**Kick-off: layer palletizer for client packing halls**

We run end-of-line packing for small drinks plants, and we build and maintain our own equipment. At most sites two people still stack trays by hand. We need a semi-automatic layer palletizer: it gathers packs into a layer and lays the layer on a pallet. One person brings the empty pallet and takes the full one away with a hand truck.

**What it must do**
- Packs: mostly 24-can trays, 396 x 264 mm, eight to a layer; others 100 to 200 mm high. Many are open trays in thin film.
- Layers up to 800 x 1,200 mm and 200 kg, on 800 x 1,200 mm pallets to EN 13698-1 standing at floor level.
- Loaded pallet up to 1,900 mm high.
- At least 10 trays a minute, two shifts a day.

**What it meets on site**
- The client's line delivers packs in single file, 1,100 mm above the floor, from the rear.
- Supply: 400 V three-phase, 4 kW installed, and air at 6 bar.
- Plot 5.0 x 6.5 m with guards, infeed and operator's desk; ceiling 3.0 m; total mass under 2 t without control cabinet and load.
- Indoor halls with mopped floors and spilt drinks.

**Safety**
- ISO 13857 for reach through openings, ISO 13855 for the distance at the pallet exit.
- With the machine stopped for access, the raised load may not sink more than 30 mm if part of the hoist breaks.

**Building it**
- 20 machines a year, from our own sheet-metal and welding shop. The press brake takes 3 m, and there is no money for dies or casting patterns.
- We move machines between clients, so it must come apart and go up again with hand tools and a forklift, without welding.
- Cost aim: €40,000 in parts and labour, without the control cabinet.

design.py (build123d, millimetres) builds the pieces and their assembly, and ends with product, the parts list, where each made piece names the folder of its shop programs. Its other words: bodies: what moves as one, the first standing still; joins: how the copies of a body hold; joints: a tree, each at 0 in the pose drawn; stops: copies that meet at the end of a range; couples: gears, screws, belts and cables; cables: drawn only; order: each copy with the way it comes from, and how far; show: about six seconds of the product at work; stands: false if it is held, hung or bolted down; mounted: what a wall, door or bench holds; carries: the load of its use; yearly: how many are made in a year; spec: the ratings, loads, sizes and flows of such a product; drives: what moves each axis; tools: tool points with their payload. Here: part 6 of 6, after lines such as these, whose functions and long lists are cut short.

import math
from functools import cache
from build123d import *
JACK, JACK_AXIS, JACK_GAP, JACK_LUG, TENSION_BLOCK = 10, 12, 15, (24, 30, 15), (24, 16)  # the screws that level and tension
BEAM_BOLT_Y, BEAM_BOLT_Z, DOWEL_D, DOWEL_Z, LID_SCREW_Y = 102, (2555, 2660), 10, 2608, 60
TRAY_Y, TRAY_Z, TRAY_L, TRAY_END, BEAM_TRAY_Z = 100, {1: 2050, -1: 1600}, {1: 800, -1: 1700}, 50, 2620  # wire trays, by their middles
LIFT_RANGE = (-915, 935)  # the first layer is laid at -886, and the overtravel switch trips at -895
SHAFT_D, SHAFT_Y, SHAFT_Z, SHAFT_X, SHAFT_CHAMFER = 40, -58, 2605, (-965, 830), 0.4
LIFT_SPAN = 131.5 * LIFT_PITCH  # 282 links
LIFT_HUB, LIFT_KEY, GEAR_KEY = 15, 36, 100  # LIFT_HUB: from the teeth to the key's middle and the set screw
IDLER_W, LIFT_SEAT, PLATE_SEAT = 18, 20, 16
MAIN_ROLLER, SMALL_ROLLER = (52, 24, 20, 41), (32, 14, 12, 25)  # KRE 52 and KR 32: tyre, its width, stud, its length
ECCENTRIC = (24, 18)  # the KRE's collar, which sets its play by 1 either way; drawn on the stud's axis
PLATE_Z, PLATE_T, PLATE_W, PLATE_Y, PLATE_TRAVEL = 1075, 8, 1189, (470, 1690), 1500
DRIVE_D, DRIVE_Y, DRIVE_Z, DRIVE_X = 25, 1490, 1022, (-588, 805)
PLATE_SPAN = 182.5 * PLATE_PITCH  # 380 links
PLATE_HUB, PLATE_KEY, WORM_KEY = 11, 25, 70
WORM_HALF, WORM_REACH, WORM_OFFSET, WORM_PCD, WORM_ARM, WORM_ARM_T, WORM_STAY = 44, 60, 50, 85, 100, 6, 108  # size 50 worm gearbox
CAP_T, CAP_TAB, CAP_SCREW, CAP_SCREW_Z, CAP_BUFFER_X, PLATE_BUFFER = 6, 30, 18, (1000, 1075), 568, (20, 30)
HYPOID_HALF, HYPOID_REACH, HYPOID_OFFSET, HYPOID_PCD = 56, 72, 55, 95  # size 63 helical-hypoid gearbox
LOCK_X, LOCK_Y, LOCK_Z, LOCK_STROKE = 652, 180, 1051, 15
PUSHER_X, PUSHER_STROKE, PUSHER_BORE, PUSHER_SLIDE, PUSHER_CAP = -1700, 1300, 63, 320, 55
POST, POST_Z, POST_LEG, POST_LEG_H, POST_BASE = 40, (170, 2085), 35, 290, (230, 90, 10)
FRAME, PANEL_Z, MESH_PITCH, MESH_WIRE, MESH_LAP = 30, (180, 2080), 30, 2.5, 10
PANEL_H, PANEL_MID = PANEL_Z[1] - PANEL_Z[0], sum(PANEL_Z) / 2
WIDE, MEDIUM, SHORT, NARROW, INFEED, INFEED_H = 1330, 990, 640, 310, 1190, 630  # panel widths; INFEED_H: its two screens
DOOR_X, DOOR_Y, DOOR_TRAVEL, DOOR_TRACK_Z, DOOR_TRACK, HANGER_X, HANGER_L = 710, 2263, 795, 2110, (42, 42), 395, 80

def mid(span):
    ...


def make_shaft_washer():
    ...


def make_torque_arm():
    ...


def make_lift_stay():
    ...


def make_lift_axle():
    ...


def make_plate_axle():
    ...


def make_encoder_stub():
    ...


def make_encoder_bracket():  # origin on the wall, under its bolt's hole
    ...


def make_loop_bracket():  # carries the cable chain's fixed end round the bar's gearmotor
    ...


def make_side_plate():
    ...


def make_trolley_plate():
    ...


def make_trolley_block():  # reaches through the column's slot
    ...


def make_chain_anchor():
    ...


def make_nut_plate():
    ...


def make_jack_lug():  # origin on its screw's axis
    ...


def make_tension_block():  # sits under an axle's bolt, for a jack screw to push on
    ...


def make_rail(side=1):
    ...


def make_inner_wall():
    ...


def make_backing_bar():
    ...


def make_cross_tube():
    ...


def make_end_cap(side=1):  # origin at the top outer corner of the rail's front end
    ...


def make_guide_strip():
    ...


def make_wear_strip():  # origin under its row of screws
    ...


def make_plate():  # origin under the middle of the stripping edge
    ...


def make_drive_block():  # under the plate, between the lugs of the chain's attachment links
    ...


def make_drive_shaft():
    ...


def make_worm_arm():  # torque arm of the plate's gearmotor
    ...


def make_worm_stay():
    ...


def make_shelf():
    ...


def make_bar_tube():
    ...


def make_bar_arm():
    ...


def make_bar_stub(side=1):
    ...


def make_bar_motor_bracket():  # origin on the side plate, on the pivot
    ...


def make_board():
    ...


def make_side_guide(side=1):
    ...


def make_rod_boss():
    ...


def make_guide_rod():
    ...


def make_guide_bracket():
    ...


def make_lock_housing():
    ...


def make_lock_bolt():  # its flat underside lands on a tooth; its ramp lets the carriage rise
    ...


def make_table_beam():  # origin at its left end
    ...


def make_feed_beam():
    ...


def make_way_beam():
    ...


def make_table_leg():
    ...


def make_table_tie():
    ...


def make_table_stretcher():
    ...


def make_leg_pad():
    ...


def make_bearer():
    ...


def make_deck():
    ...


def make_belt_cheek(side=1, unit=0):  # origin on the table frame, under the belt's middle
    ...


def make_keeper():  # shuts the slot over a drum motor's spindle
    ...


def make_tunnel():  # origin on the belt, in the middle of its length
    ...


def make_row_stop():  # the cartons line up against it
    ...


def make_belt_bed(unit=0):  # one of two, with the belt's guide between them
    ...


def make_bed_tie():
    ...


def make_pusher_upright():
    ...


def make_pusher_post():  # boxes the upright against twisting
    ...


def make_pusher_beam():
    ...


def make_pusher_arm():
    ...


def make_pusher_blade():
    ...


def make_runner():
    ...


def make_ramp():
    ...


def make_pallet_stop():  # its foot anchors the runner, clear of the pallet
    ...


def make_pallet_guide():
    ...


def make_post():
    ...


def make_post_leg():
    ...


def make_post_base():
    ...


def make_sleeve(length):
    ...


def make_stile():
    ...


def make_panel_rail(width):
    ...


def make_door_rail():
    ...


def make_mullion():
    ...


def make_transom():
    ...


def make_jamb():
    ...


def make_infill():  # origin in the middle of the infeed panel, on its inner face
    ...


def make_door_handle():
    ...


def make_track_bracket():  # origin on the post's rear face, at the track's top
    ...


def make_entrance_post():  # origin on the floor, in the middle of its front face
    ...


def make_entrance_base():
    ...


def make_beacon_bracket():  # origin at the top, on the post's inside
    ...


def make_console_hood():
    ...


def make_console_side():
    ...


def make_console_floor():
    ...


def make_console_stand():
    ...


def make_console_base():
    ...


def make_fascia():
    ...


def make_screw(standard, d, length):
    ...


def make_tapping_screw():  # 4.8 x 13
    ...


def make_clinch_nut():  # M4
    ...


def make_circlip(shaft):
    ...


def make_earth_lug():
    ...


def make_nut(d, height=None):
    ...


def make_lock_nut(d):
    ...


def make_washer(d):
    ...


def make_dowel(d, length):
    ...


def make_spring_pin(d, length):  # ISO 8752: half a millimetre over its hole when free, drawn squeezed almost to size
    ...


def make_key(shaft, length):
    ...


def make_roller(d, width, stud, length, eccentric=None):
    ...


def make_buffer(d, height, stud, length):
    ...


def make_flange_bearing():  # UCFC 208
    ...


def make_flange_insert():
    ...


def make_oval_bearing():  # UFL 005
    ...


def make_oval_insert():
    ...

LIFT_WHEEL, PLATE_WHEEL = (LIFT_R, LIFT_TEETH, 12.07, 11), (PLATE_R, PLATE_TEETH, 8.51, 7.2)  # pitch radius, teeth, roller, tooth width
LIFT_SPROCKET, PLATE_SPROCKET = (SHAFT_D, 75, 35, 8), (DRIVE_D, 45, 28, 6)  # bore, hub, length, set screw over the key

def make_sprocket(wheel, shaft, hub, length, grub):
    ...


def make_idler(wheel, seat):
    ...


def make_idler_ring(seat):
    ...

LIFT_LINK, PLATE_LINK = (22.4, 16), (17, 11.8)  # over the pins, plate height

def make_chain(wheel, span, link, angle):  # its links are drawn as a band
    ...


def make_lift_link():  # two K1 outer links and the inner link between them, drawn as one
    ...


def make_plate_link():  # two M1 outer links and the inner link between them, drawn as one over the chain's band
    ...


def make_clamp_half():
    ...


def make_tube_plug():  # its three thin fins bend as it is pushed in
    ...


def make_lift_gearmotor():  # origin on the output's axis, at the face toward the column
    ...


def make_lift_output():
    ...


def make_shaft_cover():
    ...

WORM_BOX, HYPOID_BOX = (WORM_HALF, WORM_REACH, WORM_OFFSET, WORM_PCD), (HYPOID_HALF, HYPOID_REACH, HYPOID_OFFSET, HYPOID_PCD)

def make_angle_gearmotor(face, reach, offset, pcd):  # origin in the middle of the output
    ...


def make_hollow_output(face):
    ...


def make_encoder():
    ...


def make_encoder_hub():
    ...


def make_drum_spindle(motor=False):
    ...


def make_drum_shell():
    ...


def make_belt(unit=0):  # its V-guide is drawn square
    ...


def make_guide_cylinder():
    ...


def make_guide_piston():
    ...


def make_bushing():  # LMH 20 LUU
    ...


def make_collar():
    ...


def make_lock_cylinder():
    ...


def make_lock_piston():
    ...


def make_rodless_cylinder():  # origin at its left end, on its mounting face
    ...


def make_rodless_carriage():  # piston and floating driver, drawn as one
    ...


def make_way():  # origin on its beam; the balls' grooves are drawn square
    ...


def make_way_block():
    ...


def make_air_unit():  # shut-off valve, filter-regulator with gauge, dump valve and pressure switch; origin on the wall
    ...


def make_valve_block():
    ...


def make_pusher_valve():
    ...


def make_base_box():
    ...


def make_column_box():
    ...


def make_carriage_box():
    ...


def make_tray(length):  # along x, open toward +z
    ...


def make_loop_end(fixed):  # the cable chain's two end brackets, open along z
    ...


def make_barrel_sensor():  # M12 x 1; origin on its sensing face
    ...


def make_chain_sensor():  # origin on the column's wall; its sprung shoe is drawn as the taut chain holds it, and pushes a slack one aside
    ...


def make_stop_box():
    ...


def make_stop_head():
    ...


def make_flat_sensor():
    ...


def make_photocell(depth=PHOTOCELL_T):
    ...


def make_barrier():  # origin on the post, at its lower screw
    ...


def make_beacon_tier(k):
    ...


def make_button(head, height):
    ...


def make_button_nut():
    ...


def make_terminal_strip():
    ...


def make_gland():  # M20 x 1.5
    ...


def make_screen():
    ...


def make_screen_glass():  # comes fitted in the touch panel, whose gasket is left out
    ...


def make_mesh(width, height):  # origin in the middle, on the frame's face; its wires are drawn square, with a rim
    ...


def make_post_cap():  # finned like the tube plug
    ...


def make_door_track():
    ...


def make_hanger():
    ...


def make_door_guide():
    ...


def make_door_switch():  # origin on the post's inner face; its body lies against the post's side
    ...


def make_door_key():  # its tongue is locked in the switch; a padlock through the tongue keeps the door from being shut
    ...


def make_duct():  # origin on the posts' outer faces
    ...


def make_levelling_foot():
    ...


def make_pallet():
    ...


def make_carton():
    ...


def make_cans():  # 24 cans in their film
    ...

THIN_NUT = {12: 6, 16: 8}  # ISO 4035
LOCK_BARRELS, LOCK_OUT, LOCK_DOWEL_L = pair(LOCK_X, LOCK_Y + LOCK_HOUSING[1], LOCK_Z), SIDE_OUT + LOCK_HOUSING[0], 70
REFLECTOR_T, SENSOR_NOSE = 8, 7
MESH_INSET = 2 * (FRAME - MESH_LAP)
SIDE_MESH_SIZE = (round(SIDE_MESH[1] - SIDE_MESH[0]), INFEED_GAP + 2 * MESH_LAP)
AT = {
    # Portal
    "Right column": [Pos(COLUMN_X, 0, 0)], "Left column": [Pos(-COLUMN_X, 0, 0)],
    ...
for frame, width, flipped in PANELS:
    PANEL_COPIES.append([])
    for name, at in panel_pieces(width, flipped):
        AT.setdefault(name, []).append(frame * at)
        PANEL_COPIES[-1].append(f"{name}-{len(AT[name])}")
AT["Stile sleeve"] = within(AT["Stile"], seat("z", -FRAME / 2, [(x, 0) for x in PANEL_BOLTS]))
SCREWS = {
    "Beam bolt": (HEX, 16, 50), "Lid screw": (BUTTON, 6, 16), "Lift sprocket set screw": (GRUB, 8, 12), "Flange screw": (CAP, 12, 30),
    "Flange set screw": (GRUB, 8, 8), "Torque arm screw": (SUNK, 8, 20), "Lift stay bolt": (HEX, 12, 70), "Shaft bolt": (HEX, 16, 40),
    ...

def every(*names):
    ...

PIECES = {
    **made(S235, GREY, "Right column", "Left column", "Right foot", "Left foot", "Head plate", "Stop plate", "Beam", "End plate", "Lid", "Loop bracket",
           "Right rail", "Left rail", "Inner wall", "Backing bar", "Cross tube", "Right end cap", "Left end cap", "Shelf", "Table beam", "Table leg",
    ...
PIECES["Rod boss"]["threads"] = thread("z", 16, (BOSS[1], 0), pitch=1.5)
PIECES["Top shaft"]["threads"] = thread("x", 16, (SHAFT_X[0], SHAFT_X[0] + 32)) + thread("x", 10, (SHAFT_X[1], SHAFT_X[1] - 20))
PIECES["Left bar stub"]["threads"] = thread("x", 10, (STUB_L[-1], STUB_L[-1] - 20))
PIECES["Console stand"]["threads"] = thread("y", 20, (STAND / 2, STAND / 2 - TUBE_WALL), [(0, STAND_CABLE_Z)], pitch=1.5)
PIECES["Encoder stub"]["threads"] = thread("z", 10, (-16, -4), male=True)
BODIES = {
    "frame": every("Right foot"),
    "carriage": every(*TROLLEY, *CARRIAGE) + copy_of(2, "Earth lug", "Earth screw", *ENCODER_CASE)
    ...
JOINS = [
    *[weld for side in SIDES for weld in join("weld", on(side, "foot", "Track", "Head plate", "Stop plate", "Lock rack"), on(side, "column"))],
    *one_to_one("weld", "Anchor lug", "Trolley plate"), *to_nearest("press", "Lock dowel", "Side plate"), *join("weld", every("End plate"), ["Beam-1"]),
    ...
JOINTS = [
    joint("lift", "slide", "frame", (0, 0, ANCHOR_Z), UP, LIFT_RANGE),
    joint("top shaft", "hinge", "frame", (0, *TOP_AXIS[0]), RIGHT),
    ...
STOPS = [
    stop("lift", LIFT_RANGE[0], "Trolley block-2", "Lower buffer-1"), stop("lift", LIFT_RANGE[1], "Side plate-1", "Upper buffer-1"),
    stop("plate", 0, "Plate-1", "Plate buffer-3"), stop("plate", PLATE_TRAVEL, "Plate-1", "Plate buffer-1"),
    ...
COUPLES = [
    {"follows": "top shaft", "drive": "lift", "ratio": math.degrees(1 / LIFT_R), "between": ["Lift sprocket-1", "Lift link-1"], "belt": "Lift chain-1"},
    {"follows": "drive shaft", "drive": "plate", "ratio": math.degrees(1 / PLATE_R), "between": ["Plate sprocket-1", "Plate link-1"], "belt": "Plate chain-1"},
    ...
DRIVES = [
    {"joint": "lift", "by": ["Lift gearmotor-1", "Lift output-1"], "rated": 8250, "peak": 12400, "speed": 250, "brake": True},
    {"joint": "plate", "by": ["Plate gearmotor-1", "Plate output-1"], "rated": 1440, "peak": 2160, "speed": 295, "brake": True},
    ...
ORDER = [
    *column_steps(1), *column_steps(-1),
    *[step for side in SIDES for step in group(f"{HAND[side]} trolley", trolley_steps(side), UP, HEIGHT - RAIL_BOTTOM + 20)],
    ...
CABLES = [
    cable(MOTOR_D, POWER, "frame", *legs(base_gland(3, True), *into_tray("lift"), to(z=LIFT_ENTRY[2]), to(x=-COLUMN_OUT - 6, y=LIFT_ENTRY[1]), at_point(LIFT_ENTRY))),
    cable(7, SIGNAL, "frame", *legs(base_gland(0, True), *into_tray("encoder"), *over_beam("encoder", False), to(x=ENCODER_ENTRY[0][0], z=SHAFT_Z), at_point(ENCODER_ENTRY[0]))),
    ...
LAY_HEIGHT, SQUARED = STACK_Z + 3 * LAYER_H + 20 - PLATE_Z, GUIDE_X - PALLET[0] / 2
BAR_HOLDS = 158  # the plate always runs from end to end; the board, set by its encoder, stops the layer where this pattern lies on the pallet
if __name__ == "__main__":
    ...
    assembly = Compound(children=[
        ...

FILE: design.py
        *[at * make_key(SHAFT_D, LIFT_KEY) for at in AT["Lift sprocket key"]],  # Lift sprocket key
        *[at * make_key(SHAFT_D, GEAR_KEY) for at in AT["Lift gear key"]],  # Lift gear key
        *[at * make_screw(*SCREWS["Lift sprocket set screw"]) for at in AT["Lift sprocket set screw"]],  # Lift sprocket set screw
        *[at * make_flange_bearing() for at in AT["Flange bearing"]],  # Flange bearing
        *[at * make_flange_insert() for at in AT["Flange insert"]],  # Flange insert
        *[at * make_screw(*SCREWS["Flange screw"]) for at in AT["Flange screw"]],  # Flange screw
        *[at * make_screw(*SCREWS["Flange set screw"]) for at in AT["Flange set screw"]],  # Flange set screw
        *[at * make_lift_gearmotor() for at in AT["Lift gearmotor"]],  # Lift gearmotor
        *[at * make_lift_output() for at in AT["Lift output"]],  # Lift output
        *[at * make_torque_arm() for at in AT["Torque arm"]],  # Torque arm
        *[at * make_screw(*SCREWS["Torque arm screw"]) for at in AT["Torque arm screw"]],  # Torque arm screw
        *[at * make_lift_stay() for at in AT["Lift stay"]],  # Lift stay
        *[at * make_screw(*SCREWS["Lift stay bolt"]) for at in AT["Lift stay bolt"]],  # Lift stay bolt
        *[at * make_shaft_washer() for at in AT["Shaft washer"]],  # Shaft washer
        *[at * make_screw(*SCREWS["Shaft bolt"]) for at in AT["Shaft bolt"]],  # Shaft bolt
        *[at * make_shaft_cover() for at in AT["Shaft cover"]],  # Shaft cover
        *[at * make_screw(*SCREWS["Cover screw"]) for at in AT["Cover screw"]],  # Cover screw
        *[at * make_encoder_stub() for at in AT["Encoder stub"]],  # Encoder stub
        *[at * make_encoder() for at in AT["Encoder"]],  # Encoder
        *[at * make_encoder_hub() for at in AT["Encoder hub"]],  # Encoder hub
        *[at * make_screw(*SCREWS["Encoder set screw"]) for at in AT["Encoder set screw"]],  # Encoder set screw
        *[at * make_encoder_bracket() for at in AT["Encoder bracket"]],  # Encoder bracket
        *[at * make_screw(*SCREWS["Encoder screw"]) for at in AT["Encoder screw"]],  # Encoder screw
        *[at * make_screw(*SCREWS["Encoder bracket bolt"]) for at in AT["Encoder bracket bolt"]],  # Encoder bracket bolt
        *[at * make_lift_axle() for at in AT["Lift axle"]],  # Lift axle
        *[at * make_idler(LIFT_WHEEL, LIFT_SEAT) for at in AT["Lift idler"]],  # Lift idler
        *[at * make_idler_ring(LIFT_SEAT) for at in AT["Lift idler ring"]],  # Lift idler ring
        *[at * make_circlip(LIFT_SEAT) for at in AT["Lift circlip"]],  # Lift circlip
        *[at * make_washer(16) for at in AT["Lift axle washer"]],  # Lift axle washer
        *[at * make_screw(*SCREWS["Lift axle bolt"]) for at in AT["Lift axle bolt"]],  # Lift axle bolt
        *[at * make_chain(LIFT_WHEEL, LIFT_SPAN, LIFT_LINK, 90) for at in AT["Lift chain"]],  # Lift chain
        *[at * make_side_plate() for at in AT["Side plate"]],  # Side plate
        *[at * make_trolley_plate() for at in AT["Trolley plate"]],  # Trolley plate
        *[at * make_trolley_block() for at in AT["Trolley block"]],  # Trolley block
        *[at * make_screw(*SCREWS["Block bolt"]) for at in AT["Block bolt"]],  # Block bolt
        *[at * make_roller(*MAIN_ROLLER, ECCENTRIC) for at in AT["Main roller"]],  # Main roller
        *[at * make_nut(20) for at in AT["Main roller nut"]],  # Main roller nut
        *[at * make_roller(*SMALL_ROLLER) for at in AT["Side roller"]],  # Side roller
        *[at * make_chain_anchor() for at in AT["Chain anchor"]],  # Chain anchor
        *[at * make_screw(*SCREWS["Anchor screw"]) for at in AT["Anchor screw"]],  # Anchor screw
        *[at * make_nut_plate() for at in AT["Nut plate"]],  # Nut plate
        *[at * make_jack_lug() for at in AT["Anchor lug"]],  # Anchor lug
        *[at * make_jack_lug() for at in AT["Idler lug"]],  # Idler lug
        *[at * make_jack_lug() for at in AT["Belt lug"]],  # Belt lug
        *[at * make_screw(*SCREWS["Jack screw"]) for at in AT["Jack screw"]],  # Jack screw
        *[at * make_nut(JACK) for at in AT["Jack nut"]],  # Jack nut
        *[at * make_lift_link() for at in AT["Lift link"]],  # Lift link
        *[at * make_screw(*SCREWS["Lift link screw"]) for at in AT["Lift link screw"]],  # Lift link screw
        *[at * make_rail(1) for at in AT["Right rail"]],  # Right rail
        *[at * make_rail(-1) for at in AT["Left rail"]],  # Left rail
        *[at * make_inner_wall() for at in AT["Inner wall"]],  # Inner wall
        *[at * make_backing_bar() for at in AT["Backing bar"]],  # Backing bar
        *[at * make_cross_tube() for at in AT["Cross tube"]],  # Cross tube
        *[at * make_screw(*SCREWS["Frame bolt"]) for at in AT["Frame bolt"]],  # Frame bolt
        *[at * make_roller(*SMALL_ROLLER) for at in AT["Plate roller"]],  # Plate roller
        *[at * make_washer(12) for at in AT["Plate roller washer"]],  # Plate roller washer
        *[at * make_nut(12, THIN_NUT[12]) for at in AT["Plate roller nut"]],  # Plate roller nut
        *[at * make_guide_strip() for at in AT["Guide strip"]],  # Guide strip
        *[at * make_screw(*SCREWS["Strip screw"]) for at in AT["Strip screw"]],  # Strip screw
        *[at * make_wear_strip() for at in AT["Wear strip"]],  # Wear strip
        *[at * make_screw(*SCREWS["Wear strip screw"]) for at in AT["Wear strip screw"]],  # Wear strip screw
        *[at * make_drive_shaft() for at in AT["Drive shaft"]],  # Drive shaft
        *[at * make_sprocket(PLATE_WHEEL, *PLATE_SPROCKET) for at in AT["Plate sprocket"]],  # Plate sprocket
        *[at * make_key(DRIVE_D, PLATE_KEY) for at in AT["Plate sprocket key"]],  # Plate sprocket key
        *[at * make_screw(*SCREWS["Plate sprocket set screw"]) for at in AT["Plate sprocket set screw"]],  # Plate sprocket set screw
        *[at * make_oval_bearing() for at in AT["Drive bearing"]],  # Drive bearing
        *[at * make_oval_insert() for at in AT["Drive insert"]],  # Drive insert
        *[at * make_screw(*SCREWS["Drive bearing screw"]) for at in AT["Drive bearing screw"]],  # Drive bearing screw
        *[at * make_screw(*SCREWS["Drive set screw"]) for at in AT["Drive set screw"]],  # Drive set screw
        *[at * make_angle_gearmotor(*WORM_BOX) for at in AT["Plate gearmotor"]],  # Plate gearmotor
        *[at * make_hollow_output(WORM_HALF) for at in AT["Plate output"]],  # Plate output
        *[at * make_key(DRIVE_D, WORM_KEY) for at in AT["Worm key"]],  # Worm key
        *[at * make_worm_arm() for at in AT["Worm arm"]],  # Worm arm
        *[at * make_screw(*SCREWS["Worm arm screw"]) for at in AT["Worm arm screw"]],  # Worm arm screw
        *[at * make_worm_stay() for at in AT["Worm stay"]],  # Worm stay
        *[at * make_screw(*SCREWS["Worm stay screw"]) for at in AT["Worm stay screw"]],  # Worm stay screw
        *[at * make_nut(10) for at in AT["Worm stay nut"]],  # Worm stay nut
        *[at * make_plate_axle() for at in AT["Plate axle"]],  # Plate axle
        *[at * make_idler(PLATE_WHEEL, PLATE_SEAT) for at in AT["Plate idler"]],  # Plate idler
        *[at * make_idler_ring(PLATE_SEAT) for at in AT["Plate idler ring"]],  # Plate idler ring
        *[at * make_circlip(PLATE_SEAT) for at in AT["Plate circlip"]],  # Plate circlip
        *[at * make_tension_block() for at in AT["Tension block"]],  # Tension block
        *[at * make_washer(8) for at in AT["Plate axle washer"]],  # Plate axle washer
        *[at * make_screw(*SCREWS["Plate axle bolt"]) for at in AT["Plate axle bolt"]],  # Plate axle bolt
        *[at * make_chain(PLATE_WHEEL, PLATE_SPAN, PLATE_LINK, 0) for at in AT["Plate chain"]],  # Plate chain
        *[at * make_plate() for at in AT["Plate"]],  # Plate
        *[at * make_drive_block() for at in AT["Drive block"]],  # Drive block
        *[at * make_plate_link() for at in AT["Plate link"]],  # Plate link
        *[at * make_screw(*SCREWS["Plate link screw"]) for at in AT["Plate link screw"]],  # Plate link screw
        *[at * make_screw(*SCREWS["Lug screw"]) for at in AT["Lug screw"]],  # Lug screw
        *[at * make_end_cap(1) for at in AT["Right end cap"]],  # Right end cap
        *[at * make_end_cap(-1) for at in AT["Left end cap"]],  # Left end cap
        *[at * make_screw(*SCREWS["Cap screw"]) for at in AT["Cap screw"]],  # Cap screw
        *[at * make_buffer(*PLATE_BUFFER, 6, 8) for at in AT["Plate buffer"]],  # Plate buffer
        *[at * make_bar_tube() for at in AT["Bar tube"]],  # Bar tube
        *[at * make_tube_plug() for at in AT["Bar plug"]],  # Bar plug
        *[at * make_bar_arm() for at in AT["Bar arm"]],  # Bar arm
        *[at * make_bar_stub(1) for at in AT["Right bar stub"]],  # Right bar stub
        *[at * make_bar_stub(-1) for at in AT["Left bar stub"]],  # Left bar stub
        *[at * make_spring_pin(8, 50) for at in AT["Bar pin"]],  # Bar pin
        *[at * make_oval_bearing() for at in AT["Pivot bearing"]],  # Pivot bearing
        *[at * make_oval_insert() for at in AT["Pivot insert"]],  # Pivot insert
        *[at * make_screw(*SCREWS["Pivot bearing screw"]) for at in AT["Pivot bearing screw"]],  # Pivot bearing screw
        *[at * make_screw(*SCREWS["Pivot set screw"]) for at in AT["Pivot set screw"]],  # Pivot set screw
        *[at * make_angle_gearmotor(*HYPOID_BOX) for at in AT["Bar gearmotor"]],  # Bar gearmotor
        *[at * make_hollow_output(HYPOID_HALF) for at in AT["Bar output"]],  # Bar output
        *[at * make_bar_motor_bracket() for at in AT["Bar motor bracket"]],  # Bar motor bracket
        *[at * make_screw(*SCREWS["Bar motor screw"]) for at in AT["Bar motor screw"]],  # Bar motor screw
        *[at * make_screw(*SCREWS["Bar bracket bolt"]) for at in AT["Bar bracket bolt"]],  # Bar bracket bolt
        *[at * make_clamp_half() for at in AT["Clamp half"]],  # Clamp half
        *[at * make_board() for at in AT["Board"]],  # Board
        *[at * make_screw(*SCREWS["Clamp screw"]) for at in AT["Clamp screw"]],  # Clamp screw
        *[at * make_guide_bracket() for at in AT["Guide bracket"]],  # Guide bracket
        *[at * make_screw(*SCREWS["Bracket bolt"]) for at in AT["Bracket bolt"]],  # Bracket bolt

        *[at * make_guide_cylinder() for at in AT["Guide cylinder"]],  # Guide cylinder
        *[at * make_guide_piston() for at in AT["Guide piston"]],  # Guide piston
        *[at * make_screw(*SCREWS["Guide cylinder screw"]) for at in AT["Guide cylinder screw"]],  # Guide cylinder screw
        *[at * make_bushing() for at in AT["Bushing"]],  # Bushing
        *[at * make_screw(*SCREWS["Bushing screw"]) for at in AT["Bushing screw"]],  # Bushing screw
        *[at * make_side_guide(1) for at in AT["Right side guide"]],  # Right side guide
        *[at * make_side_guide(-1) for at in AT["Left side guide"]],  # Left side guide
        *[at * make_rod_boss() for at in AT["Rod boss"]],  # Rod boss
        *[at * make_nut(16, THIN_NUT[16]) for at in AT["Piston nut"]],  # Piston nut
        *[at * make_guide_rod() for at in AT["Guide rod"]],  # Guide rod
        *[at * make_screw(*SCREWS["Guide rod screw"]) for at in AT["Guide rod screw"]],  # Guide rod screw
        *[at * make_collar() for at in AT["Collar"]],  # Collar
        *[at * make_screw(*SCREWS["Collar screw"]) for at in AT["Collar screw"]],  # Collar screw
        *[at * make_lock_housing() for at in AT["Lock housing"]],  # Lock housing
        *[at * make_lock_bolt() for at in AT["Lock bolt"]],  # Lock bolt
        *[at * make_lock_cylinder() for at in AT["Lock cylinder"]],  # Lock cylinder
        *[at * make_lock_piston() for at in AT["Lock piston"]],  # Lock piston
        *[at * make_screw(*SCREWS["Lock housing bolt"]) for at in AT["Lock housing bolt"]],  # Lock housing bolt
        *[at * make_screw(*SCREWS["Lock top bolt"]) for at in AT["Lock top bolt"]],  # Lock top bolt
        *[at * make_dowel(DOWEL_D, LOCK_DOWEL_L) for at in AT["Lock dowel"]],  # Lock dowel
        *[at * make_screw(*SCREWS["Lock cylinder screw"]) for at in AT["Lock cylinder screw"]],  # Lock cylinder screw
        *[at * make_shelf() for at in AT["Shelf"]],  # Shelf
        *[at * make_screw(*SCREWS["Shelf screw"]) for at in AT["Shelf screw"]],  # Shelf screw
        *[at * make_carriage_box() for at in AT["Carriage box"]],  # Carriage box
        *[at * make_valve_block() for at in AT["Valve block"]],  # Valve block
        *[at * make_loop_end(False) for at in AT["Moving loop end"]],  # Moving loop end
        *[at * make_screw(*SCREWS["Shelf fitting screw"]) for at in AT["Shelf fitting screw"]],  # Shelf fitting screw
        *[at * make_barrel_sensor() for at in AT["End sensor"]],  # End sensor
        *[at * make_nut(12, THIN_NUT[12]) for at in AT["End sensor nut"]],  # End sensor nut
        *[at * make_photocell() for at in AT["Photocell"]],  # Photocell
        *[at * make_photocell(REFLECTOR_T) for at in AT["Reflector"]],  # Reflector
        *[at * make_screw(*SCREWS["Photocell screw"]) for at in AT["Photocell screw"]],  # Photocell screw
        *[at * make_screw(*SCREWS["Reflector screw"]) for at in AT["Reflector screw"]],  # Reflector screw
        *[at * make_loop_bracket() for at in AT["Loop bracket"]],  # Loop bracket
        *[at * make_screw(*SCREWS["Loop bracket screw"]) for at in AT["Loop bracket screw"]],  # Loop bracket screw
        *[at * make_loop_end(True) for at in AT["Fixed loop end"]],  # Fixed loop end
        *[at * make_screw(*SCREWS["Loop end screw"]) for at in AT["Loop end screw"]],  # Loop end screw
        *[at * make_tray(TRAY_L[1]) for at in AT["Tray"]],  # Tray
        *[at * make_tray(TRAY_L[-1]) for at in AT["Long tray"]],  # Long tray
        *[at * make_screw(*SCREWS["Tray screw"]) for at in AT["Tray screw"]],  # Tray screw
        *[at * make_base_box() for at in AT["Base box"]],  # Base box
        *[at * make_air_unit() for at in AT["Air unit"]],  # Air unit
        *[at * make_column_box() for at in AT["Column box"]],  # Column box
        *[at * make_screw(*SCREWS["Box screw"]) for at in AT["Box screw"]],  # Box screw
        *[at * make_flat_sensor() for at in AT["Lift switch"]],  # Lift switch
        *[at * make_screw(*SCREWS["Lift switch screw"]) for at in AT["Lift switch screw"]],  # Lift switch screw
        *[at * make_chain_sensor() for at in AT["Chain sensor"]],  # Chain sensor
        *[at * make_screw(*SCREWS["Chain sensor screw"]) for at in AT["Chain sensor screw"]],  # Chain sensor screw
        *[at * make_earth_lug() for at in AT["Earth lug"]],  # Earth lug
        *[at * make_screw(*SCREWS["Earth screw"]) for at in AT["Earth screw"]],  # Earth screw
        *[at * make_table_beam() for at in AT["Table beam"]],  # Table beam
        *[at * make_table_leg() for at in AT["Table leg"]],  # Table leg
        *[at * make_leg_pad() for at in AT["Leg pad"]],  # Leg pad
        *[at * make_levelling_foot() for at in AT["Levelling foot"]],  # Levelling foot
        *[at * make_nut(16) for at in AT["Foot nut"]],  # Foot nut
        *[at * make_table_tie() for at in AT["Table tie"]],  # Table tie
        *[at * make_table_stretcher() for at in AT["Table stretcher"]],  # Table stretcher
        *[at * make_bearer() for at in AT["Bearer"]],  # Bearer
        *[at * make_deck() for at in AT["Deck"]],  # Deck
        *[at * make_screw(*SCREWS["Deck screw"]) for at in AT["Deck screw"]],  # Deck screw
        *[at * make_belt_cheek(1) for at in AT["Right belt cheek"]],  # Right belt cheek
        *[at * make_belt_cheek(-1) for at in AT["Left belt cheek"]],  # Left belt cheek
        *[at * make_belt_cheek(1, 1) for at in AT["Right feed cheek"]],  # Right feed cheek
        *[at * make_belt_cheek(-1, 1) for at in AT["Left feed cheek"]],  # Left feed cheek
        *[at * make_feed_beam() for at in AT["Feed beam"]],  # Feed beam
        *[at * make_row_stop() for at in AT["Row stop"]],  # Row stop
        *[at * make_belt_bed() for at in AT["Belt bed"]],  # Belt bed
        *[at * make_belt_bed(1) for at in AT["Feed bed"]],  # Feed bed
        *[at * make_bed_tie() for at in AT["Bed tie"]],  # Bed tie
        *[at * make_drum_spindle(True) for at in AT["Motor spindle"]],  # Motor spindle
        *[at * make_drum_shell() for at in AT["Motor drum"]],  # Motor drum
        *[at * make_drum_spindle(True) for at in AT["Feed spindle"]],  # Feed spindle
        *[at * make_drum_shell() for at in AT["Feed drum"]],  # Feed drum
        *[at * make_drum_spindle() for at in AT["Tail spindle"]],  # Tail spindle
        *[at * make_drum_shell() for at in AT["Tail drum"]],  # Tail drum
        *[at * make_screw(*SCREWS["Drum screw"]) for at in AT["Drum screw"]],  # Drum screw
        *[at * make_keeper() for at in AT["Keeper"]],  # Keeper
        *[at * make_screw(*SCREWS["Keeper screw"]) for at in AT["Keeper screw"]],  # Keeper screw
        *[at * make_screw(*SCREWS["Take-up bolt"]) for at in AT["Take-up bolt"]],  # Take-up bolt
        *[at * make_belt() for at in AT["Belt"]],  # Belt
        *[at * make_belt(1) for at in AT["Feed belt"]],  # Feed belt
        *[at * make_tunnel() for at in AT["Tunnel"]],  # Tunnel
        *[at * make_screw(*SCREWS["Tunnel screw"]) for at in AT["Tunnel screw"]],  # Tunnel screw
        *[at * make_stop_box() for at in AT["Stop box"]],  # Stop box
        *[at * make_stop_head() for at in AT["Stop head"]],  # Stop head
        *[at * make_screw(*SCREWS["Stop box screw"]) for at in AT["Stop box screw"]],  # Stop box screw
        *[at * make_screw(*SCREWS["Belt unit screw"]) for at in AT["Belt unit screw"]],  # Belt unit screw
        *[at * make_barrel_sensor() for at in AT["Row sensor"]],  # Row sensor
        *[at * make_nut(12, THIN_NUT[12]) for at in AT["Row sensor nut"]],  # Row sensor nut
        *[at * make_rodless_cylinder() for at in AT["Pusher cylinder"]],  # Pusher cylinder
        *[at * make_rodless_carriage() for at in AT["Pusher carriage"]],  # Pusher carriage
        *[at * make_screw(*SCREWS["Pusher cylinder screw"]) for at in AT["Pusher cylinder screw"]],  # Pusher cylinder screw
        *[at * make_way_beam() for at in AT["Pusher rail beam"]],  # Pusher rail beam
        *[at * make_way() for at in AT["Pusher rail"]],  # Pusher rail
        *[at * make_screw(*SCREWS["Pusher rail screw"]) for at in AT["Pusher rail screw"]],  # Pusher rail screw
        *[at * make_way_block() for at in AT["Pusher block"]],  # Pusher block
        *[at * make_screw(*SCREWS["Pusher block screw"]) for at in AT["Pusher block screw"]],  # Pusher block screw
        *[at * make_pusher_upright() for at in AT["Pusher upright"]],  # Pusher upright
        *[at * make_pusher_post() for at in AT["Pusher post"]],  # Pusher post
        *[at * make_screw(*SCREWS["Upright screw"]) for at in AT["Upright screw"]],  # Upright screw
        *[at * make_pusher_beam() for at in AT["Pusher beam"]],  # Pusher beam
        *[at * make_pusher_arm() for at in AT["Pusher arm"]],  # Pusher arm
        *[at * make_pusher_blade() for at in AT["Pusher blade"]],  # Pusher blade
        *[at * make_pusher_valve() for at in AT["Pusher valve"]],  # Pusher valve
        *[at * make_screw(*SCREWS["Pusher valve screw"]) for at in AT["Pusher valve screw"]],  # Pusher valve screw
        *[at * make_runner() for at in AT["Runner"]],  # Runner
        *[at * make_ramp() for at in AT["Ramp"]],  # Ramp
        *[at * make_pallet_stop() for at in AT["Pallet stop"]],  # Pallet stop
        *[at * make_pallet_guide() for at in AT["Pallet guide"]],  # Pallet guide
        *[at * make_barrel_sensor() for at in AT["Pallet sensor"]],  # Pallet sensor
        *[at * make_nut(12, THIN_NUT[12]) for at in AT["Pallet sensor nut"]],  # Pallet sensor nut
        *[at * make_pallet() for at in AT["Pallet"]],  # Pallet
        *[at * make_carton() for at in AT["Carton"]],  # Carton
        *[at * make_cans() for at in AT["Cans"]],  # Cans
        *[at * make_post() for at in AT["Post"]],  # Post
        *[at * make_post_leg() for at in AT["Post leg"]],  # Post leg
        *[at * make_post_base() for at in AT["Post base"]],  # Post base
        *[at * make_sleeve(POST) for at in AT["Post sleeve"]],  # Post sleeve
        *[at * make_post_cap() for at in AT["Post cap"]],  # Post cap
        *[at * make_screw(*SCREWS["Long fence bolt"]) for at in AT["Long fence bolt"]],  # Long fence bolt
        *[at * make_screw(*SCREWS["Fence bolt"]) for at in AT["Fence bolt"]],  # Fence bolt
        *[at * make_screw(*SCREWS["Entrance bolt"]) for at in AT["Entrance bolt"]],  # Entrance bolt
        *[at * make_lock_nut(8) for at in AT["Fence nut"]],  # Fence nut
        *[at * make_track_bracket() for at in AT["Track bracket"]],  # Track bracket
        *[at * make_door_track() for at in AT["Door track"]],  # Door track
        *[at * make_screw(*SCREWS["Door track screw"]) for at in AT["Door track screw"]],  # Door track screw
        *[at * make_hanger() for at in AT["Hanger"]],  # Hanger
        *[at * make_nut(10) for at in AT["Hanger nut"]],  # Hanger nut
        *[at * make_door_guide() for at in AT["Door guide"]],  # Door guide
        *[at * make_door_handle() for at in AT["Door handle"]],  # Door handle
        *[at * make_infill() for at in AT["Infill"]],  # Infill
        *[at * make_tapping_screw() for at in AT["Infill screw"]],  # Infill screw
        *[at * make_door_switch() for at in AT["Door switch"]],  # Door switch
        *[at * make_screw(*SCREWS["Door switch bolt"]) for at in AT["Door switch bolt"]],  # Door switch bolt
        *[at * make_door_key() for at in AT["Door key"]],  # Door key
        *[at * make_screw(*SCREWS["Door key bolt"]) for at in AT["Door key bolt"]],  # Door key bolt
        *[at * make_lock_nut(8) for at in AT["Interlock nut"]],  # Interlock nut
        *[at * make_duct() for at in AT["Duct"]],  # Duct
        *[at * make_tapping_screw() for at in AT["Duct screw"]],  # Duct screw
        *[at * make_entrance_post() for at in AT["Entrance post"]],  # Entrance post
        *[at * make_entrance_base() for at in AT["Entrance base"]],  # Entrance base
        *[at * make_barrier() for at in AT["Light barrier"]],  # Light barrier
        *[at * make_screw(*SCREWS["Barrier screw"]) for at in AT["Barrier screw"]],  # Barrier screw
        *[at * make_beacon_bracket() for at in AT["Beacon bracket"]],  # Beacon bracket
        *[at * make_screw(*SCREWS["Beacon bracket screw"]) for at in AT["Beacon bracket screw"]],  # Beacon bracket screw
        *[at * make_lock_nut(6) for at in AT["Beacon bracket nut"]],  # Beacon bracket nut
        *[at * make_beacon_tier(0) for at in AT["Beacon base"]],  # Beacon base
        *[at * make_beacon_tier(1) for at in AT["Red lamp"]],  # Red lamp
        *[at * make_beacon_tier(2) for at in AT["Clear lamp"]],  # Clear lamp
        *[at * make_screw(*SCREWS["Beacon screw"]) for at in AT["Beacon screw"]],  # Beacon screw
        *[at * make_console_base() for at in AT["Console base"]],  # Console base
        *[at * make_console_stand() for at in AT["Console stand"]],  # Console stand
        *[at * make_console_floor() for at in AT["Console floor"]],  # Console floor
        *[at * make_console_hood() for at in AT["Console hood"]],  # Console hood
        *[at * make_console_side() for at in AT["Console side"]],  # Console side
        *[at * make_gland() for at in AT["Gland"]],  # Gland
        *[at * make_terminal_strip() for at in AT["Terminal strip"]],  # Terminal strip
        *[at * make_screw(*SCREWS["Terminal screw"]) for at in AT["Terminal screw"]],  # Terminal screw
        *[at * make_clinch_nut() for at in AT["Clinch nut"]],  # Clinch nut
        *[at * make_fascia() for at in AT["Fascia"]],  # Fascia
        *[at * make_screw(*SCREWS["Fascia screw"]) for at in AT["Fascia screw"]],  # Fascia screw
        *[at * make_screen() for at in AT["Touch panel"]],  # Touch panel
        *[at * make_screen_glass() for at in AT["Touch glass"]],  # Touch glass
        *[at * make_screw(*SCREWS["Touch panel screw"]) for at in AT["Touch panel screw"]],  # Touch panel screw
        *[at * make_button(29, 14) for at in AT["Lit button"]],  # Lit button
        *[at * make_button(29, 14) for at in AT["Button"]],  # Button
        *[at * make_button(40, 48) for at in AT["Stop button"]],  # Stop button
        *[at * make_button_nut() for at in AT["Button nut"]],  # Button nut
        *[at * make_panel_rail(NARROW) for at in AT["Narrow rail"]],  # Narrow rail
        *[at * make_stile() for at in AT["Stile"]],  # Stile
        *[at * make_mesh(NARROW - MESH_INSET, PANEL_H - MESH_INSET) for at in AT["Narrow mesh"]],  # Narrow mesh
        *[at * make_panel_rail(WIDE) for at in AT["Wide rail"]],  # Wide rail
        *[at * make_mullion() for at in AT["Mullion"]],  # Mullion
        *[at * make_mesh(WIDE - MESH_INSET, PANEL_H - MESH_INSET) for at in AT["Wide mesh"]],  # Wide mesh
        *[at * make_panel_rail(SHORT) for at in AT["Short rail"]],  # Short rail
        *[at * make_mesh(SHORT - MESH_INSET, PANEL_H - MESH_INSET) for at in AT["Short mesh"]],  # Short mesh
        *[at * make_panel_rail(MEDIUM) for at in AT["Medium rail"]],  # Medium rail
        *[at * make_mesh(MEDIUM - MESH_INSET, PANEL_H - MESH_INSET) for at in AT["Medium mesh"]],  # Medium mesh
        *[at * make_panel_rail(INFEED) for at in AT["Infeed rail"]],  # Infeed rail
        *[at * make_transom() for at in AT["Transom"]],  # Transom
        *[at * make_mesh(INFEED - MESH_INSET, INFEED_H - MESH_INSET) for at in AT["Infeed mesh"]],  # Infeed mesh
        *[at * make_jamb() for at in AT["Jamb"]],  # Jamb
        *[at * make_mesh(*SIDE_MESH_SIZE) for at in AT["Side mesh"]],  # Side mesh
        *[at * make_door_rail() for at in AT["Door rail"]],  # Door rail
        *[at * make_sleeve(FRAME) for at in AT["Stile sleeve"]],  # Stile sleeve
    ])

product = {
    "name": "Two-column layer palletizer",
    "yearly": 20,
    "pieces": PIECES,
    "bodies": BODIES,
    "joins": JOINS,
    "joints": JOINTS,
    "stops": STOPS,
    "couples": COUPLES,
    "drives": DRIVES,
    "tools": [{"on": "Plate-1", "at": [0, mid(PLATE_Y), PLATE_Z + PLATE_T], "payload_kg": 200}],
    "cables": CABLES,
    "order": ORDER,
    "show": [
        {"move": {"motor drum": 360, "feed drum": 220, "door": -DOOR_TRAVEL, "right lock": LOCK_STROKE, "left lock": LOCK_STROKE}, "seconds": 0.8},
        {"move": {"pusher": PUSHER_STROKE}, "seconds": 1},
        {"move": {"pusher": 0, "right lock": 0, "left lock": 0}, "seconds": 0.7},
        {"move": {"plate": PLATE_TRAVEL}, "seconds": 1},
        {"move": {"lift": LAY_HEIGHT, "holding bar": BAR_HOLDS}, "seconds": 1},
        {"move": {"right guide": SQUARED, "left guide": SQUARED}, "seconds": 0.4},
        {"move": {"plate": 0}, "seconds": 1},
        {"move": {"lift": LIFT_RANGE[1] / 2, "holding bar": 0, "right guide": 0, "left guide": 0}, "seconds": 1.2},
        {"move": {"lift": 0}, "seconds": 0.6},
    ],
    "carries": [{"on": ["Plate-1"], "newtons": 2000}],
    "stands": False,
    "mounted": every("Right foot", "Left foot", "Levelling foot", "Runner", "Pallet guide", "Post base", "Entrance base", "Door guide", "Console base"),
    "spec": {"grams": 1430000, "volts": 400, "watts": 4000},  # the mass is an estimate, without cabinet and load
}
